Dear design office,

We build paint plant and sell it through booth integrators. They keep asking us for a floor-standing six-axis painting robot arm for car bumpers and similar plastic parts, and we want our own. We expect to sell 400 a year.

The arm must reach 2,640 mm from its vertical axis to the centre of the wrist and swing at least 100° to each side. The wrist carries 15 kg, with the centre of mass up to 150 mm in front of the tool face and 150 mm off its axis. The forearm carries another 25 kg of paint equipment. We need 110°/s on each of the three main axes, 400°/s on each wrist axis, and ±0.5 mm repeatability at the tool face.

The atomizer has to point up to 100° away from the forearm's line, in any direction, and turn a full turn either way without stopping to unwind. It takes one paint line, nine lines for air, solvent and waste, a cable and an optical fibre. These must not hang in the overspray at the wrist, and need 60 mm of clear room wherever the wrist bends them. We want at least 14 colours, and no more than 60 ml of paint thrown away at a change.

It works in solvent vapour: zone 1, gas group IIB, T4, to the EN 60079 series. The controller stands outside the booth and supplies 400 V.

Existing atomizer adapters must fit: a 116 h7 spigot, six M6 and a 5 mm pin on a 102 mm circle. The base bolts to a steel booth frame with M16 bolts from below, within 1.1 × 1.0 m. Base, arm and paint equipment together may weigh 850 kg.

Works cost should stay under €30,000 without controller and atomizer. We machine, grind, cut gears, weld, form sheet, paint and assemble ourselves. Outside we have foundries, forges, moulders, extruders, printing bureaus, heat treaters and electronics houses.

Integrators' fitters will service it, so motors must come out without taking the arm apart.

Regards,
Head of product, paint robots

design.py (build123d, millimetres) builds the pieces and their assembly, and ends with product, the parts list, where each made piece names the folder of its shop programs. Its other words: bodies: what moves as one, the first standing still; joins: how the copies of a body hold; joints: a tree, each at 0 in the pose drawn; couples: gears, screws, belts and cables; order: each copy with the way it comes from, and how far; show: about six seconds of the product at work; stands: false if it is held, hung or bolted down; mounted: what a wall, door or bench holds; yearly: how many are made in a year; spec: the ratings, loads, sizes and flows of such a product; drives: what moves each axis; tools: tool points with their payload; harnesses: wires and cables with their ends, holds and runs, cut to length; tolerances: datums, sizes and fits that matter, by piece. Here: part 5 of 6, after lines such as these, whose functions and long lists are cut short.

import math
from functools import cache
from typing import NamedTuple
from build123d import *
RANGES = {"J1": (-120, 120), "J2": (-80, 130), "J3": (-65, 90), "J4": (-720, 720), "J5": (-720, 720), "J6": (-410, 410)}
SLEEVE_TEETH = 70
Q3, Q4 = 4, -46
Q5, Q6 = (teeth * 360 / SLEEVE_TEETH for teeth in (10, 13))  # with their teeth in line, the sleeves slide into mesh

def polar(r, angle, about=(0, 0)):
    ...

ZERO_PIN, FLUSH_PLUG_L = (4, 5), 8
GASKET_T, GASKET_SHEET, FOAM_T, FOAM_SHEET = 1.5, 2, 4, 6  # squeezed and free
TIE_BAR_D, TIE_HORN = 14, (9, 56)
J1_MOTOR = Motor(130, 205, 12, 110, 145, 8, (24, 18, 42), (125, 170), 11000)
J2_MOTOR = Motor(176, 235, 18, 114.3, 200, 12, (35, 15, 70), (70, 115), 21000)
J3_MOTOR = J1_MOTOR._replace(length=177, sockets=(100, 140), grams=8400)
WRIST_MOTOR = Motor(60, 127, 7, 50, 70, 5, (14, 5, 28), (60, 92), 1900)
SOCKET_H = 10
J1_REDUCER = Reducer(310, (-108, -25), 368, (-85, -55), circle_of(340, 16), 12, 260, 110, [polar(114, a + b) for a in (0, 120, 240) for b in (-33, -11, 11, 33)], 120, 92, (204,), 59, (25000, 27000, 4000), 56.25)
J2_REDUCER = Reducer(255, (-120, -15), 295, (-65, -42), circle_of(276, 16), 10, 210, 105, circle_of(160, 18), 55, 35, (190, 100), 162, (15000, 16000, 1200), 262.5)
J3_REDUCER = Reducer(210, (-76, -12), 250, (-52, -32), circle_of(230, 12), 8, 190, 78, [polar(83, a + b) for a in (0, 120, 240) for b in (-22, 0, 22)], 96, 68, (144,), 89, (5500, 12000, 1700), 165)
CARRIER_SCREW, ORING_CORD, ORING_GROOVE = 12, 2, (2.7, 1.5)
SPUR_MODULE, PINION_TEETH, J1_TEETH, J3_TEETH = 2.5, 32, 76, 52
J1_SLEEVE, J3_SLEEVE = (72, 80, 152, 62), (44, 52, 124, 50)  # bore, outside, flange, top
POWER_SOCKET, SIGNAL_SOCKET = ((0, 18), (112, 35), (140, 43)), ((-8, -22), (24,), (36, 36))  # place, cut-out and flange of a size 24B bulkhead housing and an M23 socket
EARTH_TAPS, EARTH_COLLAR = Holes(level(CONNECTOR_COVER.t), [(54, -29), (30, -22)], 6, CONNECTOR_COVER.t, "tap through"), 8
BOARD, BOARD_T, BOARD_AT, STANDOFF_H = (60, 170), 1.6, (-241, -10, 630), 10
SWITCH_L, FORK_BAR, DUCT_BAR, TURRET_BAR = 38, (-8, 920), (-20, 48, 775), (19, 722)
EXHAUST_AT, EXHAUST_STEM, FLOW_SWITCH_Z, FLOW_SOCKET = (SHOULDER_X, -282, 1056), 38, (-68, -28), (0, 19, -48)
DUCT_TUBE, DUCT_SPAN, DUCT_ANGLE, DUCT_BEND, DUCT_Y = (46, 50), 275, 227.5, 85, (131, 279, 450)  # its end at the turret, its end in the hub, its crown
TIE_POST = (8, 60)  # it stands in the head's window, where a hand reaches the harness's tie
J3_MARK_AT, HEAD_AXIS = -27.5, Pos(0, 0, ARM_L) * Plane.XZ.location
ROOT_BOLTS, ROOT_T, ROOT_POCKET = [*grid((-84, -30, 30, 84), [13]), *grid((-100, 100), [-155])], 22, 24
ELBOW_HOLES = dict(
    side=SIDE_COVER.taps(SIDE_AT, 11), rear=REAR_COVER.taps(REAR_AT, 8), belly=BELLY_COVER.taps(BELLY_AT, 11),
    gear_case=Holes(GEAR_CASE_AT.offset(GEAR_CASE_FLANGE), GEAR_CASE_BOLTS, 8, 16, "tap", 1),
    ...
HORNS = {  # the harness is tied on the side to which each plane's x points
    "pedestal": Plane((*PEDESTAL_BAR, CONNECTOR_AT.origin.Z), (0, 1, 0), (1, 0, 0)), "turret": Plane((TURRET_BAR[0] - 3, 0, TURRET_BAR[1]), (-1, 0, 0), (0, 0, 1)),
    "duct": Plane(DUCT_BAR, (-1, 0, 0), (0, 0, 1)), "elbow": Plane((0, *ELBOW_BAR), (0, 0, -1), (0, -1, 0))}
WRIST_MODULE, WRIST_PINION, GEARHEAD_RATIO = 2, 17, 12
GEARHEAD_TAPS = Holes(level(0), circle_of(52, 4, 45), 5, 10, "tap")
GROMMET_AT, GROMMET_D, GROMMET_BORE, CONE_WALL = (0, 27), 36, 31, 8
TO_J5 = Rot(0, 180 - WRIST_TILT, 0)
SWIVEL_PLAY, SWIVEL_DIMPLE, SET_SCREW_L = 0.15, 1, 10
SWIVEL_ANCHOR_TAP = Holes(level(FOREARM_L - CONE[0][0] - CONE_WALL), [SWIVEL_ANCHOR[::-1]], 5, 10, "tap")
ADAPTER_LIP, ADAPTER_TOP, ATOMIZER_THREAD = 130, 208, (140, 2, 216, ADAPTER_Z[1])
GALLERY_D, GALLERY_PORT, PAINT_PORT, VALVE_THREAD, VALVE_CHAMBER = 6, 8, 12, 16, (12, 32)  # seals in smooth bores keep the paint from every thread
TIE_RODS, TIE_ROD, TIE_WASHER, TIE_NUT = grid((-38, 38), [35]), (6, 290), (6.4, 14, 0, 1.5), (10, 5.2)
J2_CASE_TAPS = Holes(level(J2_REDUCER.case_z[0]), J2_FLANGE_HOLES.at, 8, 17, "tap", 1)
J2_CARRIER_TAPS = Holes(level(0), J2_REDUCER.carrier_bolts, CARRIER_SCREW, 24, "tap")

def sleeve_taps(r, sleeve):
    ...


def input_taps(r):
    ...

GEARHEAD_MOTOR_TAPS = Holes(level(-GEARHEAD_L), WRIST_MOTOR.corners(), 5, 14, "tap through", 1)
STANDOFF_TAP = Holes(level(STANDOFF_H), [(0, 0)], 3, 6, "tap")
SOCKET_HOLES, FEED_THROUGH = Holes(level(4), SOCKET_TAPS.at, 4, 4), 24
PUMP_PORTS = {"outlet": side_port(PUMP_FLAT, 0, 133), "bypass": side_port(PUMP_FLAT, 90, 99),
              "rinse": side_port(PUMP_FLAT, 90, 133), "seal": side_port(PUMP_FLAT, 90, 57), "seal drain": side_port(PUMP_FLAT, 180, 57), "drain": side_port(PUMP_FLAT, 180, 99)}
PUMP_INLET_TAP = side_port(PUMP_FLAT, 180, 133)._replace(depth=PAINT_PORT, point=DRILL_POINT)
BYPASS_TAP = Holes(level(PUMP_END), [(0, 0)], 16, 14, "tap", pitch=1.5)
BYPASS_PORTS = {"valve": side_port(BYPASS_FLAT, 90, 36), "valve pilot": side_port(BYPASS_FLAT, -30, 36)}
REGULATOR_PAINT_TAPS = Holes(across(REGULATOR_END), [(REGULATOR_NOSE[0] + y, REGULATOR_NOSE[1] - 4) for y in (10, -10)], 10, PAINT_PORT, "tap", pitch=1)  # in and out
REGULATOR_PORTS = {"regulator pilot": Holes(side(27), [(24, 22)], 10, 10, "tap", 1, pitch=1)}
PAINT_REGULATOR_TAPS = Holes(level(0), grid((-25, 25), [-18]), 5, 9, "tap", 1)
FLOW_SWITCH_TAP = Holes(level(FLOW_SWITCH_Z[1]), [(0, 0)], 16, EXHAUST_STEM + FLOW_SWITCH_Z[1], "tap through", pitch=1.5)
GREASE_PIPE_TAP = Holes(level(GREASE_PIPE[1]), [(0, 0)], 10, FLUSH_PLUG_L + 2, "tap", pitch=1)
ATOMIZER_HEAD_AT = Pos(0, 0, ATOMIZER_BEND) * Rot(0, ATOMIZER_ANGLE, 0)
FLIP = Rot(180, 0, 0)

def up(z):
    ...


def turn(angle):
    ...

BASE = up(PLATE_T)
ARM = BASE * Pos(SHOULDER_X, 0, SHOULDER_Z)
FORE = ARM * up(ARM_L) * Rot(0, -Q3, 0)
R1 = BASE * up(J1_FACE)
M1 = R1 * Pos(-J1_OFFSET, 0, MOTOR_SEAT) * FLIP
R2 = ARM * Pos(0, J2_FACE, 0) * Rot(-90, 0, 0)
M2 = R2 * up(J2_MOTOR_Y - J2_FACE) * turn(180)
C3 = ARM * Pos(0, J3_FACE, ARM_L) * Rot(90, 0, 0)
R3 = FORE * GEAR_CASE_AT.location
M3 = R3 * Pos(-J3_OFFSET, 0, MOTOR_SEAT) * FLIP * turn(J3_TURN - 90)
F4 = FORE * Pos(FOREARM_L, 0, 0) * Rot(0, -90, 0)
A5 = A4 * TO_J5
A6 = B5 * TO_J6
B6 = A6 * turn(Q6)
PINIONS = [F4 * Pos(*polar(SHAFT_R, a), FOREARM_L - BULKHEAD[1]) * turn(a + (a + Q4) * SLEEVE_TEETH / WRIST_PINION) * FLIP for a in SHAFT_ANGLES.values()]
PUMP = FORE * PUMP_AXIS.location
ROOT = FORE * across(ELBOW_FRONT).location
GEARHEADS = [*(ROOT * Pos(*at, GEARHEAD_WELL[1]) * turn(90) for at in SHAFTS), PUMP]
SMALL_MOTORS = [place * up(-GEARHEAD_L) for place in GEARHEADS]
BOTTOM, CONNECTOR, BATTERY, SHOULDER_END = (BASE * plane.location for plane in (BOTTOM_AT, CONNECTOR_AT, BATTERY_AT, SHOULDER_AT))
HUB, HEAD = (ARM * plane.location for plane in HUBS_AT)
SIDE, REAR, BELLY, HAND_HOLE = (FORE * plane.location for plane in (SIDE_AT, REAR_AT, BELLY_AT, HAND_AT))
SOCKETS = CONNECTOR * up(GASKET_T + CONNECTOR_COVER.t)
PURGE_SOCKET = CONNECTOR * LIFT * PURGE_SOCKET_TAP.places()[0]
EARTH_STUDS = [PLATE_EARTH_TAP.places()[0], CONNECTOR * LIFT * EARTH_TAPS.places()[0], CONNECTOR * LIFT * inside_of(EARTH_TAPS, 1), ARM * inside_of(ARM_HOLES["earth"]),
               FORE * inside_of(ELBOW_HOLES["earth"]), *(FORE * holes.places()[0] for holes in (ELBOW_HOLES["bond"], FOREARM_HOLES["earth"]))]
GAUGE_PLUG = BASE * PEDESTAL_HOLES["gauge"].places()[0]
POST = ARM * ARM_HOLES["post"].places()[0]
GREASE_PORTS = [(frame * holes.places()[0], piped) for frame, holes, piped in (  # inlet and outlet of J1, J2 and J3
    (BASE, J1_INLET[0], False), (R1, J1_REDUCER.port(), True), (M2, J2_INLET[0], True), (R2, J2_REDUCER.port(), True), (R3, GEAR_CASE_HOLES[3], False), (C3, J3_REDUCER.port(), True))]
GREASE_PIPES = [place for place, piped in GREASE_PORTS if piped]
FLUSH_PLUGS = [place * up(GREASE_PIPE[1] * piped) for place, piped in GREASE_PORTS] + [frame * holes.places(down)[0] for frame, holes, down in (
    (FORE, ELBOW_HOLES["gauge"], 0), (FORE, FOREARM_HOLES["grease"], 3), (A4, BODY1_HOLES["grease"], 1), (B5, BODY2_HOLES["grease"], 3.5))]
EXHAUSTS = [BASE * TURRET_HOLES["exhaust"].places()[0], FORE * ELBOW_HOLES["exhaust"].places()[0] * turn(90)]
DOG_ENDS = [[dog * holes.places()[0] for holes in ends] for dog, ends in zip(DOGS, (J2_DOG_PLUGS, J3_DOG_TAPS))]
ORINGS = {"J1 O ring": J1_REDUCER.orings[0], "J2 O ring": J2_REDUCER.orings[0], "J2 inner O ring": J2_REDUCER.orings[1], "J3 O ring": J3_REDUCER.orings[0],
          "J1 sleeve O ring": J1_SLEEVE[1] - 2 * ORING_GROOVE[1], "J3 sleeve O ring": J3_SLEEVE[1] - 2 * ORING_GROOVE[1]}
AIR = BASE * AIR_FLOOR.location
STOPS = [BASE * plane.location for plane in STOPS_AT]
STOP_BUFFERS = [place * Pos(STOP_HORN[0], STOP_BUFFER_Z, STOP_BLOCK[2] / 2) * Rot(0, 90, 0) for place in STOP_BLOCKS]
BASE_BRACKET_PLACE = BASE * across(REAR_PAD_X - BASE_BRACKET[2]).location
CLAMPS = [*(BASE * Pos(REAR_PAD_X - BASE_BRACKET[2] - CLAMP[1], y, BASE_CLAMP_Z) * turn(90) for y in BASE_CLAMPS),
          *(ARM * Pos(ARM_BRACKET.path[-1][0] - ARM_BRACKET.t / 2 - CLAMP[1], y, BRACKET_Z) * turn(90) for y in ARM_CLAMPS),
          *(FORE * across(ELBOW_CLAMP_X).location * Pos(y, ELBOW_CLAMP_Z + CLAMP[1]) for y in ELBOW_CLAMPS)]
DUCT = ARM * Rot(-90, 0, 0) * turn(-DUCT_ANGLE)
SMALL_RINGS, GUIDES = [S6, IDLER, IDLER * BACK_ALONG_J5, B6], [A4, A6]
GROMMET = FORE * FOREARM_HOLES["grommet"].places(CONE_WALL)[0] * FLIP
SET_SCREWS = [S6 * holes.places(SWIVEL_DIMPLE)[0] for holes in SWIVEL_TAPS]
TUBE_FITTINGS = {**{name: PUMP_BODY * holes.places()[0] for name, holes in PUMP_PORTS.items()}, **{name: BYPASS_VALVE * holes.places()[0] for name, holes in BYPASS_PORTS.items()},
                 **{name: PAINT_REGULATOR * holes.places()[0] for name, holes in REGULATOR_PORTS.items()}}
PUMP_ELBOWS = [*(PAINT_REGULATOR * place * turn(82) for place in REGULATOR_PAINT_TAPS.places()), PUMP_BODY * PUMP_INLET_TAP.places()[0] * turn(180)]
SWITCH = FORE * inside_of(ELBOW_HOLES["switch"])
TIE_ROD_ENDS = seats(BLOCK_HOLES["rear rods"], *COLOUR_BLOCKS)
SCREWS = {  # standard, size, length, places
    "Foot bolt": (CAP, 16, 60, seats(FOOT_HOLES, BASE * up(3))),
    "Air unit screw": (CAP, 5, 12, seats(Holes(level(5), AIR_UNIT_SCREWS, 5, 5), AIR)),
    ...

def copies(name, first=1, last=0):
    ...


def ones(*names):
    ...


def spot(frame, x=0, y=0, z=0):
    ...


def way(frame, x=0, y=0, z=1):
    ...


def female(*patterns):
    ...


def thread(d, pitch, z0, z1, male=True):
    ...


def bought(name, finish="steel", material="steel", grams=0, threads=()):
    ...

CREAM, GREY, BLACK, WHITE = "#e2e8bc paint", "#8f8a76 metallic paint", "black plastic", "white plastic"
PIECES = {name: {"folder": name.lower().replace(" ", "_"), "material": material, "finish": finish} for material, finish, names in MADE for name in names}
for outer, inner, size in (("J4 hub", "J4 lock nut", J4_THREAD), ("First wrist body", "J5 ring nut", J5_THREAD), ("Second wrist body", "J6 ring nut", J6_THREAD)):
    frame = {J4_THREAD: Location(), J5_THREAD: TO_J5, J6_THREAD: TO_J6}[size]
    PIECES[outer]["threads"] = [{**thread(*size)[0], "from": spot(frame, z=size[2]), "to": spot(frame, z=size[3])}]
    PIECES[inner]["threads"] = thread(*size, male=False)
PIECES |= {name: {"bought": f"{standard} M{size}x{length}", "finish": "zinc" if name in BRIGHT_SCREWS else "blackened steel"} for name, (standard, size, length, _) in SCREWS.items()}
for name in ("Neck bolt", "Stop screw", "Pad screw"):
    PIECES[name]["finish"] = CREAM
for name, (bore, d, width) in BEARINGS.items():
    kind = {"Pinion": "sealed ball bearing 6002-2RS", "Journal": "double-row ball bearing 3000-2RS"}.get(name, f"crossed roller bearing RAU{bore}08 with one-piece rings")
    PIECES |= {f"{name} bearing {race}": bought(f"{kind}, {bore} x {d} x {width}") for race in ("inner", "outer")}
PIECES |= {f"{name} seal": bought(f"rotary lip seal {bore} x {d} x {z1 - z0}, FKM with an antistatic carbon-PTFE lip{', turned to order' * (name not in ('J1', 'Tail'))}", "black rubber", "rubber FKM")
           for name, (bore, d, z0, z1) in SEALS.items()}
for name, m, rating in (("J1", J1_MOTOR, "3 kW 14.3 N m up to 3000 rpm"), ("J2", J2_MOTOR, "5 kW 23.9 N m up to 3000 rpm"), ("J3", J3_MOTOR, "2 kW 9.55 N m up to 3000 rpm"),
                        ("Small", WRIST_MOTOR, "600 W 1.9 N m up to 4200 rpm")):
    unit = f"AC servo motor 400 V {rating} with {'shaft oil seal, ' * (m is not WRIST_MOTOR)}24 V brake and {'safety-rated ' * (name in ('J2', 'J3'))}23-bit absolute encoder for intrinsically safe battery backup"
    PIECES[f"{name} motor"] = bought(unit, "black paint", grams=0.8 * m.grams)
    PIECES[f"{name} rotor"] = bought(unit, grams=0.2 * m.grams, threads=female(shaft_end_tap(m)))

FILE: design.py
for name, r, sleeve in (("J1", J1_REDUCER, J1_SLEEVE), ("J2", J2_REDUCER, None), ("J3", J3_REDUCER, J3_SLEEVE)):
    unit = f"{'hollow ' * bool(sleeve)}cycloidal reducer {r.ratio}:1 with main bearings, oil seals and grease port, size {r.flange_d}"
    taps = (female(r.port()), female(sleeve_taps(r, sleeve)), female(input_taps(r))) if sleeve else (female(J2_CASE_TAPS, r.port()), female(J2_CARRIER_TAPS), ())
    PIECES |= {f"{name} reducer {part}": bought(unit, grams=grams, threads=holes) for part, grams, holes in zip(("case", "carrier", "input"), r.grams, taps)}
PIECES |= {name: {"bought": f"ORING {bore:g}x{ORING_CORD}"} for name, bore in ORINGS.items()}
GEARHEAD, SPRAYER = f"planetary gearbox {GEARHEAD_RATIO}:1, size 60", "rotary bell atomizer, 60 degree head, with air turbine motor, speed pick-up, paint, dump and wash valves and cascade"
GEAR_PUMP = "paint metering gear pump with rinsed shaft seal, 3 cm3 a turn"
SWIVEL = "rotary union with slip ring, 70 x 158, endless, 250 rpm: 3 flushable PTFE-sealed paint passages for 20 bar, 7 air passages, 3 rings of 2 A in a flameproof chamber (Ex db IIB T4) and 1 optical channel"
PIECES |= {
    "Foot washer": {"bought": "ISO7089 M16"}, "Plate dowel": {"bought": "ISO2338 6x20"}, "Flange pin": {"bought": "ISO2338 5x16"},
    "Flange O ring": bought("O-ring S112, FKM", "black rubber", "rubber FKM"),
    "Stop pin": bought("hardened dowel pin ISO 8734 12 x 35"), "Ring dowel": bought("hardened dowel pin ISO 8734 4 x 12"), "Body dowel": bought("hardened dowel pin ISO 8734 6 x 20"),
    "Glide ring": bought("rotary glide ring for an 82 mm bore, carbon-PTFE on an FKM O-ring", "black rubber", "rubber FKM"),
    "Conduit cuff": bought("rubber end cuff for a 66 mm conduit", "black rubber", "rubber EPDM"), "Cuff band": bought("stepless hose band 72 x 12", "stainless steel", "stainless steel 304"),
    "Cuff tie": bought("cable tie 4.8 x 300", WHITE, "PA6"),
    "Hose clip": bought("rubber-lined P-clip DIN 3016, 24 x 15", "stainless steel", "stainless steel 304"),
    "Gallery O ring": bought("O-ring 6 x 2, FFKM", "black rubber", "rubber FKM"), "Block dowel": {"bought": "ISO2338 4x12", "finish": "stainless steel"},
    "Tie rod": bought("threaded rod DIN 976 M6 x 290, A2", "stainless steel", "stainless steel 304", threads=thread(TIE_ROD[0], 1, 0, TIE_ROD[1])),
    "Tie rod washer": bought("conical washer DIN 6796 6.4 x 14 x 1.5", "stainless steel", "stainless steel 304"), "Tie rod nut": {"bought": "ISO4032 M6", "finish": "stainless steel"},
    "End washer": bought("heavy washer 8.4 x 30 x 3"), "Shaft pin": bought("heavy-duty coiled spring pin ISO 8748 4 x 20"),
    "Shaft coupling": bought("backlash-free metal bellows coupling 56 x 70, 35 N m, 52 peak, with clamp hubs: 14 keyed and 20", "aluminium", "aluminium", 300),
    "Carrier washer": bought("hardened washer 13 x 20 x 2, 45 HRC"), "Duct washer": bought("hardened washer DIN 6340 8.4 x 23 x 4"), "M8 sealing washer": bought("bonded sealing washer 8.7 x 14 x 1"),
    "Grease pipe": bought("extension nipple M10 x 1 x 30 with inside hexagon", "zinc", threads=thread(10, 1, 0, -FLUSH_PLUG_L) + female(GREASE_PIPE_TAP)),
    "Pipe bush": bought("rubber tube bushing for an 18 mm hole", "black rubber", "rubber FKM"),
    "Tie post": bought("shoulder screw ISO 7379 8 x 60, M6", "blackened steel", threads=thread(6, 1, 0, -9.5)),

    "Backup battery": bought("intrinsically safe encoder battery Ex ia, 3.6 V 2.6 Ah: primary cell ER14505 potted with its protection, a 62 mA fuse and 100 ohm 1 W, on a lead with plug", "blue plastic", "PA6", 45),
    "Gearhead case": bought(GEARHEAD, "aluminium", grams=900, threads=female(GEARHEAD_TAPS, GEARHEAD_MOTOR_TAPS)),
    "Gearhead output": bought(GEARHEAD, grams=90), "Gearhead sun": bought(GEARHEAD, grams=100),
    "Buffer": bought("urethane stop buffer 18 x 20 on an M8 stud", "#c89a28 plastic", "TPU", 14, thread(8, 1.25, 0, -8)),
    "Air regulator": bought("air pressure regulator with locknut", "aluminium", "aluminium", 260),
    "Purge valve": bought("air-operated 3/2 purge valve", "aluminium", "aluminium", 420),
    "Air inlet": bought("bulkhead branch fitting with swivel head, 12 mm tube to 2 x 8", "nickel", "brass", 90, thread(16, 1.5, 0, -34)),
    "Exhaust valve": bought("spring-loaded purge exhaust valve M16 x 1.5, bulkhead type, with metering orifice and spark arrester", "brass", "brass", 130, thread(16, 1.5, 0, -EXHAUST_STEM)),
    "Flow switch": bought("in-line air flow switch M16 x 1.5, 100 l/min, dry contact for an intrinsically safe circuit", "brass", "brass", 120, female(FLOW_SWITCH_TAP)),
    "Pilot inlet": bought("bulkhead swivel elbow M10 x 1, 6 mm tube", "nickel", "brass", 35, thread(10, 1, 0, -24)),
    "Buffer plug": bought("urethane tube spring 10 x 15", "#c89a28 plastic", "TPU"), "Hood spacer": bought("spacer 8.4 x 12 x 4"),
    "Clamp limiter": bought("headed compression limiter for M6, 73 long"), "Tool limiter": bought("headed compression limiter for M6, 39 long"),
    "Earth stud": bought("earth stud M6 with hexagon collar, toothed washer and nut", "brass", "brass", threads=thread(6, 1, 0, -6)),
    "Screw plug": bought("screw plug M10 x 1", threads=thread(10, 1, 0, -10)), "Flush plug": bought("socket plug DIN 906 M10 x 1", threads=thread(10, 1, 0, -FLUSH_PLUG_L)),
    "Pressure switch": bought("differential pressure switch 1.5 mbar, vented through its stem, dry contact for an intrinsically safe circuit", BLACK, "PA6", 70, thread(10, 1, 0, -10)),
    "Power socket": bought("sealed heavy-duty feed-through socket, size 24B, 46 pins 500 V 16 A", "aluminium", "aluminium", 260),
    "Signal socket": bought("sealed M23 feed-through socket, 19 pins", "nickel", "brass", 70),
    "Purge socket": bought("sealed M12 feed-through socket, 12 pins, blue for intrinsically safe circuits", "blue plastic", "brass", 40, thread(16, 1.5, 0, -FEED_THROUGH)),
    "Standoff": bought("hexagon standoff M3 x 10, male and female", "brass", "brass", threads=thread(3, 0.5, 0, -6) + female(STANDOFF_TAP)),
    "Atomizer": bought(SPRAYER, "#0c0c0e plastic", "acetal (POM)", 5600, thread(*ATOMIZER_THREAD)), "Bell cup": bought(SPRAYER, "titanium", "titanium", 90),
    "Colour valve": bought("air-opened, spring-closed cartridge colour valve M16 x 1.5 with PTFE seals", "#eeeeee plastic", "stainless steel 316", 80, thread(16, 1.5, 0, -VALVE_THREAD)),
    "Elbow fitting": bought("45 degree swivel tube fitting M10 x 1", "stainless steel", "stainless steel 316", 25, thread(10, 1, 0, -10)),
    "Gallery fitting": bought("straight paint tube fitting M10 x 1 with PTFE nose", "stainless steel", "stainless steel 316", 20, thread(10, 1, 0, -GALLERY_PORT)),
    "Check valve": bought("spring-closed paint check valve M10 x 1 with PTFE nose and seat, 20 bar", "stainless steel", "stainless steel 316", 40, thread(10, 1, 0, -GALLERY_PORT)),
    "Purge nozzle": bought("rubber tube bushing for a 24 mm hole", "black rubber", "rubber NBR"),
    "Grommet": bought(f"rubber grommet for a {GROMMET_D} mm hole", "black rubber", "rubber FKM"),
    "Pump": bought(GEAR_PUMP, "stainless steel", "stainless steel 316", 2400, female(BYPASS_TAP, PUMP_INLET_TAP, *PUMP_PORTS.values())), "Pump shaft": bought(GEAR_PUMP, "stainless steel", "stainless steel 316", 200),
    "Swivel housing": bought(SWIVEL, "aluminium", "aluminium", 1100), "Swivel shaft": bought(SWIVEL, "stainless steel", "stainless steel 316", 1200, female(SWIVEL_ANCHOR_TAP)),
    "Set screw": {"bought": f"ISO4026 M6x{SET_SCREW_L}"},
    "Bypass valve": bought("air-piloted bypass and relief valve M16 x 1.5 for a paint gear pump", "stainless steel", "stainless steel 316", 520, thread(16, 1.5, 0, -12) + female(*BYPASS_PORTS.values())),
    "Tube fitting": bought("straight compression fitting M10 x 1 with sealing ring, for PFA tube", "stainless steel", "stainless steel 316", 18, thread(10, 1, 0, -FLUSH_PLUG_L)),
    "Pump coupling": bought("insulating shaft coupling, 14 mm keyed bores", BLACK, "PA6-GF30", 140),
    "Paint regulator": bought("air-piloted paint pressure regulator", "#cfc79a plastic", "stainless steel 316", 900, female(PAINT_REGULATOR_TAPS, REGULATOR_PAINT_TAPS, *REGULATOR_PORTS.values()))}


def race(name, which, *numbers):
    return [f"{name} bearing {which}-{k}" for k in numbers or (1,)]


def bearing(name, k=1):
    return race(name, "inner", k) + race(name, "outer", k)


def all_of(*names):
    return [copy for name in names for copy in copies(name)]


WRIST_AXES = (4, 5, 6)
BODIES = {
    "base": ones("Floor plate", "Pedestal"),
    "turret": [*ones("Turret", "J1 reducer carrier", "J1 O ring", "J1 sleeve O ring", "J1 cable sleeve", "J1 motor", "Motor hood", "Deck gasket", "Hood seal", "Battery gasket", "Battery cover", "Encoder board",
                     "Flow switch", "Exhaust valve", "Shoulder gasket", "Shoulder cover", "J2 reducer case", "J2 motor flange", "J2 motor", "J2 stop",
                     "J1 wear sleeve", "Column plate", "Cable duct", "Duct flange", "Duct wear sleeve", "Duct mouth", "Backup battery"), *all_of("Duct screw", "Pad screw"), *copies("Port screw", 9, 10),
               "Flush plug-1", *copies("Flush plug", 3, 4), *copies("Grease pipe", 2, 3), *copies("Pipe bush", 2, 3), *copies("Duct washer", 1, 2), *all_of("Hood draw bolt", "Battery screw"),
               *all_of("J1 carrier bolt", "Hood bolt", "Board screw", "Battery cover screw", "Shoulder cover screw", "J2 flange screw", "J2 motor screw", "J2 case bolt", "J2 stop bolt"),
               *copies("Sleeve screw", 1, 4), *copies("Motor screw", 1, 4), *copies("Standoff", 1, 4), *copies("Hood spacer", 1, 4), *copies("M8 sealing washer", 1, 6)],
    "J1 input": [*ones("J1 reducer input", "J1 centre gear"), *copies("Centre gear screw", 1, 6)],
    "J1 rotor": ones("J1 rotor", "Motor pinion", "End washer", "Pinion screw"),
    "J2 rotor": ones("J2 rotor", "J2 reducer input", "Draw bolt"),
    "lower arm": [*ones("Lower arm", "J2 reducer carrier", "J2 O ring", "J2 inner O ring", "Clamp ring", "J2 dog", "J3 dog", "Hub cover", "Head cover", "Arm bracket", "J3 reducer case"),
                  "Duct seal-1", "Duct bush-1", "Tie post-1", "Grease pipe-4", "Pipe bush-4", "Flush plug-6", "Earth stud-4",
                  *copies("Round gasket", 2, 3), *copies("Buffer", 3, 4), *copies("Buffer plug", 1, 2), *copies("Clamp limiter", 5, 8),
                  *copies("Stop pin", 1, 4), *all_of("J2 carrier bolt", "J2 dog screw", "J3 dog screw", "Hub cover screw", "J3 case bolt"),
                  *copies("Bracket screw", 5, 6), *copies("Conduit clamp", 5, 8), *copies("Clamp screw", 5, 8)],
    "forearm": [*ones("Elbow housing", "Forearm", "J3 reducer carrier", "J3 O ring", "J3 cable sleeve", "J3 gear case", "J3 motor", "Side gasket", "Side cover", "Rear gasket", "Rear cover",
                      "Motor plate", "Wrist plate", "Wrist ring", "J4 seal", "Valve rail", "Colour manifold", "Flush manifold", "Grommet", "Pump plate", "Pump lantern", "Pump", "Shelf",
                      "Paint regulator", "J3 sleeve O ring", "Pressure switch", "Tail seal", "Hose clip", "Gallery O ring", "Check valve", "Belly gasket", "Belly cover", "Hand hole cover"),
                "Flush plug-5", "Exhaust valve-2", "Flow switch-2", *ones("Swivel shaft", "Swivel screw", "Bypass valve"), *copies("Tube fitting", 1, len(TUBE_FITTINGS)),
                "Colour manifold-2", *copies("Tie rod", 1, 2), *copies("Tie rod washer", 1, 4), *copies("Tie rod nut", 1, 4), *copies("Block dowel", 1, 2), *copies("Ring dowel", 11, 12),
                *all_of("Belly cover screw", "Hand hole cover screw"), *copies("Carrier washer", 1, 9), *copies("Flush plug", 7, 8), *copies("Earth stud", 5, 7),
                *copies("Conduit cuff", 1, 2), *copies("Cuff band", 1, 2), *copies("Cuff tie", 1, 4),
                *all_of("J3 carrier bolt", "Gear case screw", "Side cover screw", "Rear cover screw", "Small motor screw", "Gearhead screw", "Motor plate screw", "Root bolt", "Chin screw",
                        "Cone screw", "Wrist ring screw", "Rail screw", "Manifold screw", "Pump plate screw", "Pump gearhead screw", "Lantern screw"),
                *copies("Sleeve screw", 5, 8), *copies("Motor screw", 5, 8), *copies("Clamp limiter", 9, 12), *copies("Plate dowel", 1, 4), *copies("Gearhead case", 1, 4), *copies("Small motor", 1, 4),
                *copies("Clamp half", 1, 4), *copies("Clamp screw", 9, 12), *copies("Colour valve", 1, 20), *copies("Elbow fitting", 1, 23), *copies("Gallery fitting", 1, 3),
                *race("Pinion", "outer", 1, 2, 3), *race("Journal", "outer", 1, 2, 3), *race("J4", "outer")],
    "J3 input": [*ones("J3 reducer input", "J3 centre gear"), *copies("Centre gear screw", 7, 12)],
    "J3 rotor": ["J3 rotor-1", "Motor pinion-2", "End washer-2", "Pinion screw-2"],
    **{f"J{axis} shaft": [f"J{axis} pinion-1", f"Gearhead output-{k}", f"Shaft tube-{k}", f"Shaft pin-{k}", f"Shaft coupling-{k}", *race("Pinion", "inner", k), *race("Journal", "inner", k)]
       for k, axis in enumerate(WRIST_AXES, 1)},
    "pump shaft": ["Gearhead output-4", "Pump coupling-1", "Pump shaft-1"],
    **{f"{name} rotor": [f"Small rotor-{k}", f"Gearhead sun-{k}"] for k, name in enumerate(("J4", "J5", "J6", "pump"), 1)},
    "first wrist body": [*ones("First wrist body", "J4 hub", "J4 lock nut", "J5 ring nut", "J5 seal"), *copies("J4 hub screw"), *race("J4", "inner"), *race("Middle", "outer", 1, 2), *race("J5", "outer"),
                         "Hose guide-1", "Flush plug-9", *copies("Glide ring", 1, 2), *copies("Guide screw", 1, 2)],
    "J5 sleeve": [*ones("J5 sleeve", "J5 drive ring"), *copies("Drive ring screw"), *copies("Ring dowel", 9, 10), *race("Middle", "inner", 1, 2), *race("Sleeve", "outer", 1, 2)],
    "J6 sleeve": [*ones("J6 sleeve", "Small bevel ring", "Bevel shim", "Swivel housing"), *copies("Set screw", 1, 2), *copies("Bevel screw", 1, 6), *copies("Ring dowel", 1, 2), *race("Sleeve", "inner", 1, 2)],
    "second wrist body": [*ones("Second wrist body", "J5 driven ring", "Backlash shim", "J6 ring nut", "J6 seal"), *copies("Driven ring screw"), *race("J5", "inner"), *race("Sleeve", "outer", 3), *race("J6", "outer"),
                          *ones("Idler retainer", "J5 wear sleeve"), *copies("Retainer screw"), *copies("Body dowel", 1, 2), "Hose guide-2", "Flush plug-10", *copies("Glide ring", 3, 4), *copies("Guide screw", 3, 4)],
    "idler": ["Idler sleeve-1", *copies("Small bevel ring", 2, 3), *copies("Bevel shim", 2, 3), *copies("Bevel screw", 7, 18), *copies("Ring dowel", 3, 6), *race("Sleeve", "inner", 3)],
    "flange": [*ones("Tool flange", "J6 spacer", "Flange O ring", "Flange pin", "Tool adapter", "Adapter nut", "Atomizer"), "Small bevel ring-4", *copies("Bevel screw", 19, 24), *copies("Tool screw"),
               "Bevel shim-4", *copies("Ring dowel", 7, 8), *copies("Tool limiter", 1, 6), *race("J6", "inner")],
    "bell": ["Bell cup-1"]}


def hinge(name, on, moves, frame, limits=None, posed=0):
    return {"name": name, "type": "hinge", "on": on, "moves": moves, "at": spot(frame), "axis": way(frame), **({"range": [round(v - posed, 1) for v in limits]} if limits else {})}


def couple(follows, drive, ratio, *between, **more):
    return {"follows": follows, "drive": drive, "ratio": ratio, "between": list(between), **more}


JOINTS = [
    hinge("J1", "base", "turret", R1 * up(-60), RANGES["J1"]),
    hinge("J2", "turret", "lower arm", R2 * up(-50), RANGES["J2"]),
    hinge("J3", "lower arm", "forearm", C3 * up(-40), RANGES["J3"], Q3),
    hinge("J4", "forearm", "first wrist body", F4 * up(113) * FLIP, RANGES["J4"], Q4),
    hinge("J5", "first wrist body", "second wrist body", A5 * up(54), RANGES["J5"], Q5),
    hinge("J6", "second wrist body", "flange", A6 * up(72), RANGES["J6"], Q6),
    hinge("bell", "flange", "bell", B6 * ATOMIZER_HEAD_AT * up(170)),
    hinge("pump shaft", "forearm", "pump shaft", PUMP),
    *(hinge(name, on, name, frame) for name, on, frame in (
        ("J1 input", "turret", R1 * up(-50)), ("J1 rotor", "turret", M1), ("J2 rotor", "turret", M2), ("J3 input", "forearm", R3 * up(-40)), ("J3 rotor", "forearm", M3))),
    hinge("J5 sleeve", "first wrist body", "J5 sleeve", F4 * up(113) * FLIP, RANGES["J5"], Q5),
    hinge("J6 sleeve", "J5 sleeve", "J6 sleeve", F4 * up(113) * FLIP, RANGES["J6"], Q6),
    hinge("idler", "second wrist body", "idler", A5 * up(50), RANGES["J6"], Q6),
    *(hinge(f"J{axis} shaft", "forearm", f"J{axis} shaft", frame) for axis, frame in zip(WRIST_AXES, PINIONS)),
    *(hinge(f"{name} rotor", "forearm", f"{name} rotor", frame) for name, frame in zip(("J4", "J5", "J6", "pump"), SMALL_MOTORS))]
WRIST_RATIO = -SLEEVE_TEETH / WRIST_PINION
COUPLES = [
    couple("J1 input", "J1", -J1_REDUCER.ratio, "J1 reducer input-1", "J1 reducer carrier-1", unit=True),
    couple("J1 rotor", "J1 input", J1_TEETH / PINION_TEETH, "Motor pinion-1", "J1 centre gear-1"),
    couple("J2 rotor", "J2", J2_REDUCER.ratio, "J2 reducer input-1", "J2 reducer carrier-1", unit=True),
    couple("J3 input", "J3", -J3_REDUCER.ratio, "J3 reducer input-1", "J3 reducer carrier-1", unit=True),
    couple("J3 rotor", "J3 input", J3_TEETH / PINION_TEETH, "Motor pinion-2", "J3 centre gear-1"),
    couple("J5 sleeve", "J5", 1, "J5 drive ring-1", "J5 driven ring-1"),
    couple("idler", "J6", 1, "Small bevel ring-3", "Small bevel ring-4"),
    couple("J6 sleeve", "idler", 1, "Small bevel ring-1", "Small bevel ring-2"),
    couple("J4 shaft", "J4", WRIST_RATIO, "J4 pinion-1", "J4 hub-1"),
    *(couple(f"J{axis} shaft", f"J{axis} sleeve", WRIST_RATIO, f"J{axis} pinion-1", f"J{axis} sleeve-1") for axis in (5, 6)),
    *(couple(f"{name} rotor", f"{name} shaft", GEARHEAD_RATIO, f"Gearhead sun-{k}", f"Gearhead output-{k}", unit=True) for k, name in enumerate(("J4", "J5", "J6", "pump"), 1))]
DRIVES = [
    {"joint": "J1", "by": ones("J1 motor", "J1 rotor"), "rated": 1600, "peak": 4000, "speed": 120, "brake": True},
    {"joint": "J2", "by": ones("J2 motor", "J2 rotor"), "rated": 3100, "peak": 6000, "speed": 110, "brake": True},
    {"joint": "J3", "by": ones("J3 motor", "J3 rotor"), "rated": 1100, "peak": 2400, "speed": 120, "brake": True},
    {"joint": "J4", "by": ["Small motor-1", "Small rotor-1"], "rated": 75, "peak": 180, "speed": 400, "brake": True},
    {"joint": "J5", "by": ["Small motor-2", "Small rotor-2"], "rated": 72, "peak": 170, "speed": 400, "brake": True, "with": "J4"},
    {"joint": "J6", "by": ["Small motor-3", "Small rotor-3"], "rated": 68, "peak": 100, "speed": 500, "brake": True, "with": "J5"},
    {"joint": "pump shaft", "by": ["Small motor-4", "Small rotor-4"], "rated": 20, "peak": 40, "speed": 1200},
    {"joint": "bell", "by": ones("Atomizer", "Bell cup"), "rated": 0.03, "peak": 0.06, "speed": 240000}]
JOINS = [
    *(join for k, axis in enumerate(WRIST_AXES, 1) for join in ([f"J{axis} pinion-1", f"Shaft tube-{k}", "press"], [f"Shaft pin-{k}", f"J{axis} pinion-1", "press"],
      [f"Shaft coupling-{k}", f"Shaft tube-{k}", "clamp"], [f"Shaft coupling-{k}", f"Gearhead output-{k}", "clamp"])),
    *([f"{axis} seal-1", f"{seat_of}-1", "press"] for axis, seat_of in (("J1", "Neck ring"), ("J4", "Wrist ring"), ("J5", "J5 ring nut"), ("J6", "J6 ring nut"),
      ("Duct", "Hub cover"), ("Tail", "Forearm"))),
    *([pin, "Lower arm-1", "press"] for pin in copies("Stop pin", 1, 4)), *([pin, "Elbow housing-1", "press"] for pin in copies("Plate dowel", 1, 2)),
    *([pin, "Forearm-1", "press"] for pin in copies("Plate dowel", 3, 4)), *([pin, "Second wrist body-1", "press"] for pin in copies("Body dowel", 1, 2)),
    *([pin, f"{seat_of}-1", "press"] for seat_of, first, last in (("J6 sleeve", 1, 2), ("Idler sleeve", 3, 6), ("Tool flange", 7, 8), ("J5 sleeve", 9, 10), ("Wrist ring", 11, 12))
      for pin in copies("Ring dowel", first, last)),
    ["J1 wear sleeve-1", "Turret-1", "glue"], ["Duct bush-1", "Hub cover-1", "press"], ["Duct flange-1", "Cable duct-1", "weld"], ["Duct wear sleeve-1", "Cable duct-1", "glue"],
    *([f"Block dowel-{k}", f"Colour manifold-{k}", "press"] for k in (1, 2)), *([f"Cuff band-{k}", f"Conduit cuff-{k}", "crimp"] for k in (1, 2)),
    *([f"Pipe bush-{k}", f"{wall}-1", "press"] for k, wall in enumerate(("Neck ring", "Turret", "Turret", "Lower arm"), 1)),
    *([tie, f"Conduit cuff-{k}", "clamp"] for k in (1, 2) for tie in copies("Cuff tie", 2 * k - 1, 2 * k)),
    ["Flange pin-1", "Tool flange-1", "press"], ["Grommet-1", "Forearm-1", "press"], ["Purge nozzle-1", "Pedestal-1", "press"],
    ["Hood seal-1", "Turret-1", "glue"], ["Deck gasket-1", "Hood seal-1", "glue"], *([plug, "J2 dog-1", "glue"] for plug in copies("Buffer plug", 1, 2)), ["Lifting jig-1", "Floor plate-1", "rests"]]


def put(what, frame=None, travel=60):
    """One step: the copies come in along the frame's z, from above it, or from below if travel is negative."""
    what = [what if what[0] == "@" or what[-1].isdigit() and "-" in what else what + "-1"] if isinstance(what, str) else what
    return {"put": what, **({"from": way(frame, z=travel), "travel": abs(travel)} if frame else {})}


def fasten(name, first=1, last=0, travel=0):
    _, size, length, places = SCREWS[name]
    return put(copies(name, first, last), places[first - 1], travel or length + 5)


def fasten_from_side(name, middle, first=1, last=0):
    """Screws in a flange that come in toward its middle, one by one, before they go into their holes."""
    _, size, length, places = SCREWS[name]
    return [{"put": [copy], "path": [[(length + 1) * v for v in way(place)], [90 * v for v in way(middle, *tuple((middle.inverse() * place).position)[:2], 0)]]}
            for copy, place in zip(copies(name, first, last), places[first - 1:])]


def group(name, *steps_of):
    return {"group": name, "steps": list(steps_of)}


def unit(name):
    return [f"{name} reducer {part}-1" for part in ("case", "carrier", "input")]


def motor_with_pinion(name, k, frame):
    return group(f"{name} drive", put(ones(f"{name} motor", f"{name} rotor")), put(f"Motor pinion-{k}", frame), put(f"End washer-{k}", frame), fasten("Pinion screw", k, k))


def gearmotor(k):
    return group(f"gearmotor {k}", put([f"Gearhead {part}-{k}" for part in ("case", "output", "sun")]), put([f"Small motor-{k}", f"Small rotor-{k}"], GEARHEADS[k - 1], -60),
                 fasten("Small motor screw", 4 * k - 3, 4 * k))


def closing(seal, cover, frame, *screws_of):
    return [put(seal, frame), put(cover, frame), fasten(*screws_of)]


def clamping(k):
    frame = CLAMPS[k - 1] * Rot(-90, 0, 0)
    halves = copies("Conduit clamp", 1, 8) + copies("Clamp half", 1, 4)
    cuff = [put(f"Conduit cuff-{k - 4}", frame), put([f"Cuff band-{k - 4}", *(f"Cuff tie-{2 * k - n}" for n in (9, 8))], CLAMPS[k - 1], 100)] * (k > 4)
    return [put(halves[2 * k - 2], frame), *cuff, put(halves[2 * k - 1], frame), put(copies("Clamp limiter", 2 * k - 1, 2 * k), frame, 90), fasten("Clamp screw", 2 * k - 1, 2 * k)]


def plugging(*numbers):
    return [put(f"Flush plug-{k}", FLUSH_PLUGS[k - 1], 20) for k in numbers]


def piping(k):
    """A grease pipe goes through its wall from outside, and is closed by its plug."""
    place, plug = GREASE_PIPES[k - 1], [n for n, (_, piped) in enumerate(GREASE_PORTS, 1) if piped][k - 1]
    return [put(f"Grease pipe-{k}", place, 50), put(f"Pipe bush-{k}", place, 30), *plugging(plug)]


def fittings(ports):
    return [put(f"Tube fitting-{k}", place, 20) for k, (name, place) in enumerate(TUBE_FITTINGS.items(), 1) if name in ports]


def into_elbow(copy, hole):
    """In by the gear case's opening, then forward into the front wall."""
    (y, z), = ELBOW_HOLES[hole].at
    return {"put": [copy], "path": [spot(Rot(0, -Q3, 0), *leg) for leg in ((-50, 0, 0), (0, 92 - y, 0), (0, 0, -z), (0, 200, 0))]}


def guiding(k):
    frame = GUIDES[k - 1]
    return group(f"hose guide {k}", put(f"Hose guide-{k}"), put(f"Glide ring-{2 * k - 1}", frame, 20), put(f"Glide ring-{2 * k}", frame * TO_J5, 20))


def gearing(k):
    """A small bevel ring goes on its dowels, against its shim."""
    frame = SMALL_RINGS[k - 1]
    return [put(copies("Ring dowel", 2 * k - 1, 2 * k), frame, -30), put(f"Bevel shim-{k}", frame, -30), put(f"Small bevel ring-{k}", frame, -30), fasten("Bevel screw", 6 * k - 5, 6 * k)]


# Screws, ring nuts and fittings go in with thread-locking sealant, and bare metal joints of purged or greased rooms with liquid gasket
# The bolts of feet, reducers and stops and all screws in the wrist are class 12.9. Each wrist shaft is drilled for its pin with its pinion in place, and trued.
# Gears are greased as they go in; a reducer is filled from outside, at its inlet with its outlet's plug out, and the wrist's three gear rooms are topped up at their plugs
# Short tubes are pushed into one unit, and the next unit is slid on to them before it is screwed down
ORDER = [
    put("Floor plate"), put("Earth stud-1", BASE), put("Pedestal", BASE, 100), put(copies("Foot washer", 1, 10), BASE, 30), fasten("Foot bolt"), put("Screw plug", GAUGE_PLUG),
    {"put": ["Purge nozzle-1"], "path": [[0, 0, -20], [0, -100, 0]]}, put(ones("Air inlet", "Pilot inlet"), AIR, 130),
    {"put": ["Air regulator-1", "Air regulator-2", "Purge valve-1"], "path": [[0, 0, 18], [0, -130, 0]]}, fasten("Air unit screw"),
    put(copies("Port plate", 1, 2), AIR), fasten("Port screw", 1, 8), put("Base bracket", BASE_BRACKET_PLACE, -60), fasten("Bracket screw", 1, 4),
    put("Neck ring", BASE), fasten("Neck bolt"),
    put(unit("J1"), R1, 130), fasten("J1 case bolt"), *piping(1), put("J1 centre gear", R1), fasten("Centre gear screw", 1, 6), put("J1 O ring", R1), put("J1 seal", R1),
    *(step for k in (1, 2) for step in (put(f"Stop block-{k}", STOPS[k - 1]), fasten("Stop screw", 4 * k - 3, 4 * k), put(f"Buffer-{k}", STOP_BUFFERS[k - 1], 30))),
    *(group(f"{name} sleeve with ring", put(f"{name} cable sleeve"), put(f"{name} sleeve O ring", frame)) for name, frame in (("J1", R1), ("J3", R3))),
    group("turret", put("Turret"), put("J1 wear sleeve", R1, -60), put("Column plate", C3), fasten("Port screw", 9, 10), *(fasten("Pad screw", k, k) for k in (1, 2))),
    put("@turret", R1, 100), fasten("J1 carrier bolt", travel=330), put("@J1 sleeve with ring", R1, -360), fasten("Sleeve screw", 1, 4, 220), *plugging(1),
    put(copies("Standoff", 1, 4), BASE, 150), put("Encoder board", BASE, 150), fasten("Board screw"), put("Backup battery", BASE, 150), fasten("Battery screw"),
    put("Exhaust valve", BASE), {"put": ["Flow switch-1"], "path": [[0, 0, -15], [0, -80, 0]]},
    motor_with_pinion("J1", 1, M1), put("@J1 drive", M1, -450), fasten("Motor screw", 1, 4, 400),
    group("J2 drive", put(unit("J2")), put("J2 motor flange", M2, -60), fasten("J2 flange screw"),
          put(ones("J2 motor", "J2 rotor"), M2, -90), fasten("J2 motor screw"), fasten("Draw bolt", travel=110)),
    put("@J2 drive", R2, 400), fasten("J2 case bolt"), put("J2 stop", R2), fasten("J2 stop bolt"), *piping(2), *piping(3), put(ones("J2 O ring", "J2 inner O ring"), R2),
    group("arm", put("Lower arm"), put(copies("Stop pin", 1, 4), C3), put(ones("J2 dog", "J3 dog"), C3), fasten("J2 dog screw"), fasten("J3 dog screw"),
          *(put(copy, place, 20) for copy, place in zip(copies("Buffer plug", 1, 2) + copies("Buffer", 3, 4), DOG_ENDS[0] + DOG_ENDS[1]))),
    put("@arm", R2), put("Clamp ring", R2, 130), fasten("J2 carrier bolt"),
    put("Arm bracket", ARM * Rot(0, -90, 0)), fasten("Bracket screw", 5, 6),
    group("hub lid", put("Hub cover"), put("Duct bush", HUB, 20), put("Duct seal", HUB, 20)), *closing("Round gasket-2", "@hub lid", HUB, "Hub cover screw", 1, 8),
    group("duct", put("Cable duct"), put("Duct flange", DUCT, -30), put("Duct wear sleeve", DUCT, -30)),
    put("Duct mouth", DUCT, 40), put("@duct", DUCT, 40), *(put(washer, DUCT, 35) for washer in copies("Duct washer", 1, 2)), fasten("Duct screw"),
    put(unit("J3"), C3, -150), fasten("J3 case bolt"), *piping(4), {"put": ["Earth stud-4"], "path": [[20 * v for v in way(EARTH_STUDS[3])], [0, 80, 0]]},
    put("J3 centre gear", C3), fasten("Centre gear screw", 7, 12), put("J3 O ring", C3),
    motor_with_pinion("J3", 2, M3), group("gear case", put("J3 gear case"), *plugging(5), put("@J3 drive", M3, -80), fasten("Motor screw", 5, 8)),
    *(gearmotor(k) for k in (1, 2, 3, 4)),
    group("wrist drives", put("Motor plate"), *(put(f"@gearmotor {k}", ROOT, -230) for k in (1, 2, 3)), fasten("Gearhead screw")),
    group("pump drive", put("Pump plate"), put("Pump lantern", PUMP), fasten("Lantern screw", 1, 4), put("@gearmotor 4", PUMP, -60), fasten("Pump gearhead screw"),
          put("Pump coupling", PUMP, 130), put(ones("Pump", "Pump shaft"), PUMP, 80), *fasten_from_side("Lantern screw", PUMP, 5, 8),
          put("Bypass valve", PUMP, 30), put("Elbow fitting-23", PUMP_ELBOWS[2], 25), *fittings(PUMP_PORTS | BYPASS_PORTS)),
    group("elbow", put("Elbow housing"), put(copies("Plate dowel", 1, 2), ROOT), put(["Exhaust valve-2", "Earth stud-6"], ROOT), *plugging(7),
          into_elbow("Pressure switch-1", "switch"), into_elbow("Flow switch-2", "exhaust"), put("Earth stud-5", C3, 280),
          put("@gear case", C3, -250), fasten("Gear case screw"),
          put("@wrist drives", ROOT, 200), fasten("Motor plate screw")),
    put("@elbow", C3, 80), put(copies("Carrier washer", 1, 9), C3, -60), fasten("J3 carrier bolt"), put("@J3 sleeve with ring", C3, -190), fasten("Sleeve screw", 5, 8),
    {"put": ["Tie post-1"], "path": [[0, 0, 12], [0, 80, 0]]}, put(copies("Shaft coupling", 1, 3), ROOT),
    group("forearm", put("Forearm"), put(["Tail seal-1", *copies("Plate dowel", 3, 4)], ROOT), put("Earth stud-7", FORE), *plugging(8)),
    put("@forearm", ROOT, 130), *fasten_from_side("Root bolt", ROOT * Pos(0, ROOT_BOLTS[-1][1])),
    *(step for k, axis in enumerate(WRIST_AXES, 1) for step in (  # the shafts go in one by one from the wrist's end; each is led into its coupling, and clamped, through the hand hole
        group(f"shaft {axis}", put(f"J{axis} pinion"), put(bearing("Pinion", k), ROOT, -50), put(f"Shaft tube-{k}", ROOT, -50), put(f"Shaft pin-{k}", PINIONS[k - 1] * Rot(0, 90, 0), 30)),
        put(f"@shaft {axis}", ROOT, 1050))),
    group("J6 nut", put("J6 ring nut"), put("J6 seal", A6)),
    group("flange", put("Tool flange"), put("Flange pin", A6), put("@J6 nut", A6, -60), put(bearing("J6"), A6, -50), put("J6 spacer", A6, -50), *gearing(4)),
    group("idler", put("J5 driven ring"), put(bearing("Sleeve", 3), A5), put("Idler retainer", A5), fasten("Retainer screw"), put("Idler sleeve", A5), *gearing(3), *gearing(2), put("Backlash shim", A5)),
    group("J5 nut", put("J5 ring nut"), put("J5 seal", A5)), guiding(1), guiding(2),
    group("second body", put("Second wrist body"), *plugging(10), put("J5 wear sleeve", A5, -40), put("@J5 nut", A5, -40), put(bearing("J5"), A5, -40), put("@hose guide 2", A6, 140),
          fasten("Guide screw", 3, 4, 90), put(copies("Body dowel", 1, 2), A5, -30), put("@idler", A5, -50), fasten("Driven ring screw"), put("@flange", A6, 80)),
    group("swivel sleeve", put("J6 sleeve"), put(ones("Swivel housing", "Swivel shaft"), F4, 110), *(put(f"Set screw-{k}", place, 20) for k, place in enumerate(SET_SCREWS, 1))),
    group("sleeves", put("J4 hub"), put(bearing("Middle", 1), F4, -30), put(bearing("Middle", 2), F4), put("J5 sleeve", F4, 110), put(copies("Ring dowel", 9, 10), F4, -30), put("J5 drive ring", F4, -30),
          fasten("Drive ring screw"), put(bearing("Sleeve", 1), F4, -30), put(bearing("Sleeve", 2), F4), put("@swivel sleeve", F4, 150), *gearing(1)),
    group("root ring", put("Wrist ring"), put("J4 seal", F4, -40), put(copies("Ring dowel", 11, 12), F4, 20)),
    group("wrist", put("First wrist body"), *plugging(9), put("@hose guide 1", F4, 150), fasten("Guide screw", 1, 2, 90),
          put("@second body", A5), put("@sleeves", F4, 80), fasten("J4 hub screw"), put("@root ring", F4, 190), put(bearing("J4"), F4, 170),
          put("J4 lock nut", F4, 170), put("Wrist plate", F4, 170), fasten("Wrist ring screw"), *(put(bearing("Journal", k), F4) for k in (1, 2, 3))),
    put("@wrist", ROOT, 140), fasten("Chin screw"), fasten("Swivel screw"), fasten("Cone screw", travel=130), put("Hand hole cover", FORE), fasten("Hand hole cover screw"),
    put("@pump drive", PUMP, 200), fasten("Pump plate screw"),
    group("socket plate", put("Connector plate"), put(ones("Power socket", "Signal socket", "Purge socket"), SOCKETS), fasten("Socket screw"), *(put(f"Earth stud-{k}", EARTH_STUDS[k - 1]) for k in (2, 3))),
    *closing("Connector gasket", "@socket plate", CONNECTOR, "Connector plate screw"),
    *closing("Round gasket-1", "Bottom cover", BOTTOM, "Bottom cover screw"), *closing("Round gasket-3", "Head cover", HEAD, "Hub cover screw", 9, 16),
    *closing("Battery gasket", "Battery cover", BATTERY, "Battery cover screw"), *closing("Shoulder gasket", "Shoulder cover", SHOULDER_END, "Shoulder cover screw"),
    put("Air unit cover", AIR), fasten("Air cover screw"), put("Hood seal", BASE, 300), put("Deck gasket", BASE, 300), put(copies("Hood spacer", 1, 4), BASE),
    {"put": ["Motor hood-1"], "path": [[FOAM_T - FOAM_SHEET, 0, FOAM_SHEET - FOAM_T], [0, 0, 300]]}, put(copies("M8 sealing washer", 5, 6), SCREWS["Hood draw bolt"][3][0]), fasten("Hood draw bolt"),
    put(copies("M8 sealing washer", 1, 4), BASE, 130), fasten("Hood bolt"), *closing("Belly gasket", "Belly cover", BELLY, "Belly cover screw"),
    *closing("Side gasket", "Side cover", SIDE, "Side cover screw"), *closing("Rear gasket", "Rear cover", REAR, "Rear cover screw"),
    group("shelf", put("Shelf"), put("Paint regulator", FORE), fasten("Manifold screw", 13, 14), *fittings(REGULATOR_PORTS), put(copies("Elbow fitting", 21, 22), ROOT, 25)),
    put("@shelf", C3, 150), *(fasten("Rail screw", k, k) for k in (5, 6)),
    *(group(f"colour block {k}", put(f"Colour manifold-{k}"), put(f"Block dowel-{k}", ROOT, travel)) for k, travel in ((1, 20), (2, -20))),
    group("colour row", put("@colour block 1"), put("Gallery O ring", ROOT, 20), put("@colour block 2", ROOT, 20), put(copies("Tie rod", 1, 2), ROOT, 300),
          *(put(copies(name, k, k + 1), TIE_ROD_ENDS[k - 1], 20) for name in ("Tie rod washer", "Tie rod nut") for k in (1, 3)),
          put("Gallery fitting-1", ROOT, -20), put("Gallery fitting-2", ROOT, 20)),
    group("flush block", put("Flush manifold"), put("Gallery fitting-3", ROOT, -20), put("Check valve", ROOT, 20)),
    group("colour changer", put("Valve rail"), put("@colour row", FORE), fasten("Manifold screw", 1, 8), put("@flush block", ROOT, 110), fasten("Manifold screw", 9, 12), put(copies("Elbow fitting", 1, 20), FORE),
          put(copies("Colour valve", 1, 8) + copies("Colour valve", 17, 18), C3), put(copies("Colour valve", 9, 16) + copies("Colour valve", 19, 20), C3, -60)),
    put("@colour changer", FORE), fasten("Rail screw", 1, 4), put("Grommet", GROMMET), put("Hose clip", FORE), fasten("Rail screw", 7, 7),
    *(step for k in range(1, 7) for step in clamping(k)),
    put("Flange O ring", A6), group("adapter", put("Adapter nut"), put("Tool adapter", A6, 170)), put("@adapter", A6), put(copies("Tool limiter", 1, 6), A6, 110),
    fasten("Tool screw"), put(ones("Atomizer", "Bell cup"), A6),
    put("Lifting jig", BASE * Rot(0, 90, 0), 500)]

# ======== Wiring and hoses
# The controller, with its breaker, fuses, servo amplifiers, brake outputs, barriers, contactors and stop button, stands outside the booth.
# 400 V from one amplifier a motor, through the power socket: J1 8.7 A on 2.5 mm2, J2 13 A on 3.3 mm2 (AWG12), J3 5.9 A on 1.5 mm2, J4 to J6 and the pump 2 A on 0.5 mm2.
# 24 V from one brake output a motor, through the power socket: 1 A at most. Without it every brake is shut; the stop button cuts both.
# 24 V, 2 A from the encoder supply, through the signal socket to the encoder board, which takes 0.17 A behind a 0.5 A fuse and makes the encoders' 5 V, 0.7 A; one screened cable an encoder.
# 3.6 V from the potted backup battery keeps the counts. It alone stays live without purge air, and is intrinsically safe: 3.9 V and 39 mA at most, no capacitor, three diodes against charging.
# Each encoder screen's drain wire has a pin at both ends, and the board earths them all to the turret through its standoffs.
# Purge air follows the harness: pedestal, J1 sleeve, turret, duct, lower arm, J3 sleeve, elbow. It leaves by the orifices of two exhaust valves, at the dead ends of barrel and elbow.
# The purge time counts only while the flow switches of both valves are shut. The pressure switch is in the last room, the elbow; the contactors and both 24 V supplies wait for both proofs.
# The three switches hang on the controller's barriers, by blue cables and a socket of their own.
# Their screens' drain wires take pins 3, 6 and 9 of that socket to the barriers' earth bar, their one earth, and end on a dead pin at each switch.
def end(on, by, frame, **more):
    """A plug or fitting whose socket looks along the frame's z."""
    return {"on": on, "by": by, "at": spot(frame), "out": way(frame), "row": way(frame, 0, 1, 0), **more}


def hold(frame, at, along, **by):
    return {**by, "at": spot(frame, *at), "along": way(frame, *along)}


def run(first, length, last, frame=BASE, *points):
    return [first, length, *(spot(frame, *point) for point in points), last]


def toward(frame, at, out):
    return frame * Plane(at, z_dir=out).location


ALONG_X, ALONG_Y, ALONG_Z = (1, 0, 0), (0, 1, 0), (0, 0, 1)

MOTORS = {  # copy, place, sizes, amps, mm2
    "J1": ("J1 motor-1", M1, J1_MOTOR, 8.7, 2.5), "J2": ("J2 motor-1", M2, J2_MOTOR, 13, 3.3), "J3": ("J3 motor-1", M3, J3_MOTOR, 5.9, 1.5),
    **{name: (f"Small motor-{k}", frame, WRIST_MOTOR, 2, 0.5) for k, (name, frame) in enumerate(zip(("J4", "J5", "J6", "P"), SMALL_MOTORS), 1)}}
TRUNK_NETS = ["+24V_IN", "GND", *(f"{name}_{line}" for name in MOTORS for line in "AB"), "SHIELD"]
CORE_COLOURS = ["white", "brown", "green", "yellow", "grey", "pink", "blue", "red", "black", "violet", "grey-pink", "red-blue", "white-green", "brown-green", "white-yellow",
                "yellow-brown"]  # DIN 47100


def encoder_nets(name):
    return ["+5V", "GND", "BACKUP", f"{name}_A", f"{name}_B", "SHIELD"]


def motor_socket(name, which):
    _, frame, m, _, _ = MOTORS[name]
    return frame * Pos(m.square / 2 + SOCKET_H, 0, -m.sockets[which]) * Rot(0, 90, 0)


def motor_wires(k, name):
    amps, mm2 = MOTORS[name][3:]
    cores = [*((line, mm2, colour, amps) for line, colour in zip("UVW", ("brown", "black", "grey"))), ("PE", mm2, "green-yellow", 0), ("BRAKE+", min(mm2, 1.5), "red", 1), ("BRAKE-", min(mm2, 1.5), "blue", 1)]
    return [[line if line == "PE" else f"{name} {line}", f"power.{6 * k + pin}", f"{name} motor.{pin}", f"{size} mm2 flex {'PTFE ' * (size > 3)}600 V {colour}", load]
            for pin, (line, size, colour, load) in enumerate(cores, 1)]


def cable(d, first, last, nets, amps):
    cores = [[net, str(pin), str(pin), colour, amps if pin < 3 else 0.02] for pin, (net, colour) in enumerate(zip(nets[:-1], CORE_COLOURS), 1)]
    drain = [nets[-1], str(len(nets)), str(len(nets)), "black", 0]
    return {"kind": f"{len(nets)}x0.25 screened twisted-pair robot cable", "d": d, "from": first, "to": last, "cores": [*cores, drain]}


def switch_cable(k, name):
    lines = ((f"{name} A", "1", "brown", 0.01), (f"{name} B", "3", "blue", 0.01), ("BARRIER EARTH", "4", "black", 0))
    return {"kind": "3x0.25 screened robot cable, blue", "colour": "blue", "d": 4, "from": "purge", "to": name, "cores": [[net, str(3 * k + n), *core] for n, (net, *core) in enumerate(lines, 1)]}


def tie(name, frame, copy):
    return hold(frame * HORNS[name].location, (TIE_HORN[0] / 2 + 15, 0, TIE_HORN[1] / 2 - 10), ALONG_Z, tie=copy)


def earth_ring(k, out):
    return {"on": f"Earth stud-{k}", "by": "ring M6", "at": spot(EARTH_STUDS[k - 1], z=EARTH_COLLAR), "out": out, "row": way(EARTH_STUDS[k - 1])}


def covered(cover, *way_of):
    return {"via": run(*way_of), "cover": cover}


# The harness is drawn in once its whole way stands, from the pedestal to the elbow, on a cord that was laid as the parts went on. Its crimped contacts go ahead in a sock, and their housings go on last.
# It is sleeved across each joint and tied with the axis at mid-travel; every tie, plug and stud lies behind a cover that is still off.
DUCT_WAY = [(DUCT_SPAN, DUCT_Y[0]), *(polar(DUCT_BEND, a, (x, DUCT_Y[2] - DUCT_BEND)) for x, angles in ((DUCT_SPAN - DUCT_BEND, (0, 45, 90)), (DUCT_BEND, (90, 135, 180))) for a in angles),
            (0, DUCT_Y[1])]  # J2's twist, 105 degrees each way, has the metre from the duct's last bend to the tie in the arm's head
ARM_HARNESS = {
    "name": "Arm", "after": "Connector plate screw-1",
    "ends": {"power": end("Power socket-1", "heavy-duty 46", SOCKETS * Pos(*POWER_SOCKET[0], -FEED_THROUGH) * FLIP * turn(90), amps=16, mm2=4, fitted_in_place=True),
             "signal": end("Signal socket-1", "M23 19", SOCKETS * Pos(*SIGNAL_SOCKET[0], -FEED_THROUGH) * FLIP), "purge": end("Purge socket-1", "M12 12", PURGE_SOCKET * up(-FEED_THROUGH) * FLIP),
             "turret flow": end("Flow switch-1", "M8 3", toward(EXHAUSTS[0], FLOW_SOCKET, ALONG_Y)),
             "elbow flow": end("Flow switch-2", "M8 3", toward(EXHAUSTS[1], FLOW_SOCKET, ALONG_Y), keyed="numbered sleeves"),
             "elbow pressure": end("Pressure switch-1", "M8 3", SWITCH * up(SWITCH_L), keyed="numbered sleeves"), "elbow earth": earth_ring(5, way(FORE, 1, -0.8, 0)),
             "trunk": {"board": "Encoder board-1", "ref": "J8"}, "earth": earth_ring(3, [1, -1, 0]), "arm earth": earth_ring(4, way(HEAD_AXIS, *polar(1, 300), 0)),
             **{f"{name} port": {"board": "Encoder board-1", "ref": f"J{k}", "keyed": "numbered sleeves"} for k, name in enumerate(MOTORS, 1)},
             **{f"{name} {what}": end(copy, plug, motor_socket(name, which), keyed="by the length of its branch", fitted_in_place=True)
                for name, (copy, _, _, _, mm2) in MOTORS.items() for which, (what, plug) in enumerate((("motor", "Mega-Fit 2x3" if mm2 > 1 else "Mini-Fit 2x3"), ("encoder", "Micro-Fit 2x3")))}},
    "holds": {"pedestal": tie("pedestal", BASE, "Pedestal-1"), "turret": tie("turret", BASE, "Turret-1"), "fork": hold(BASE, (FORK_BAR[0] - 20, -20, FORK_BAR[1]), ALONG_Y, tie="Turret-1"),
              "arm": hold(POST, (TIE_POST[0] / 2 + 15, 2, TIE_POST[1] / 2 + 2), (0, 0.7, 1), tie="Tie post-1"), "elbow": tie("elbow", FORE, "Elbow housing-1"), "fan": hold(BASE, (*BOARD_AT[:2], 775), ALONG_Z),
              "duct": tie("duct", BASE, "Turret-1")},
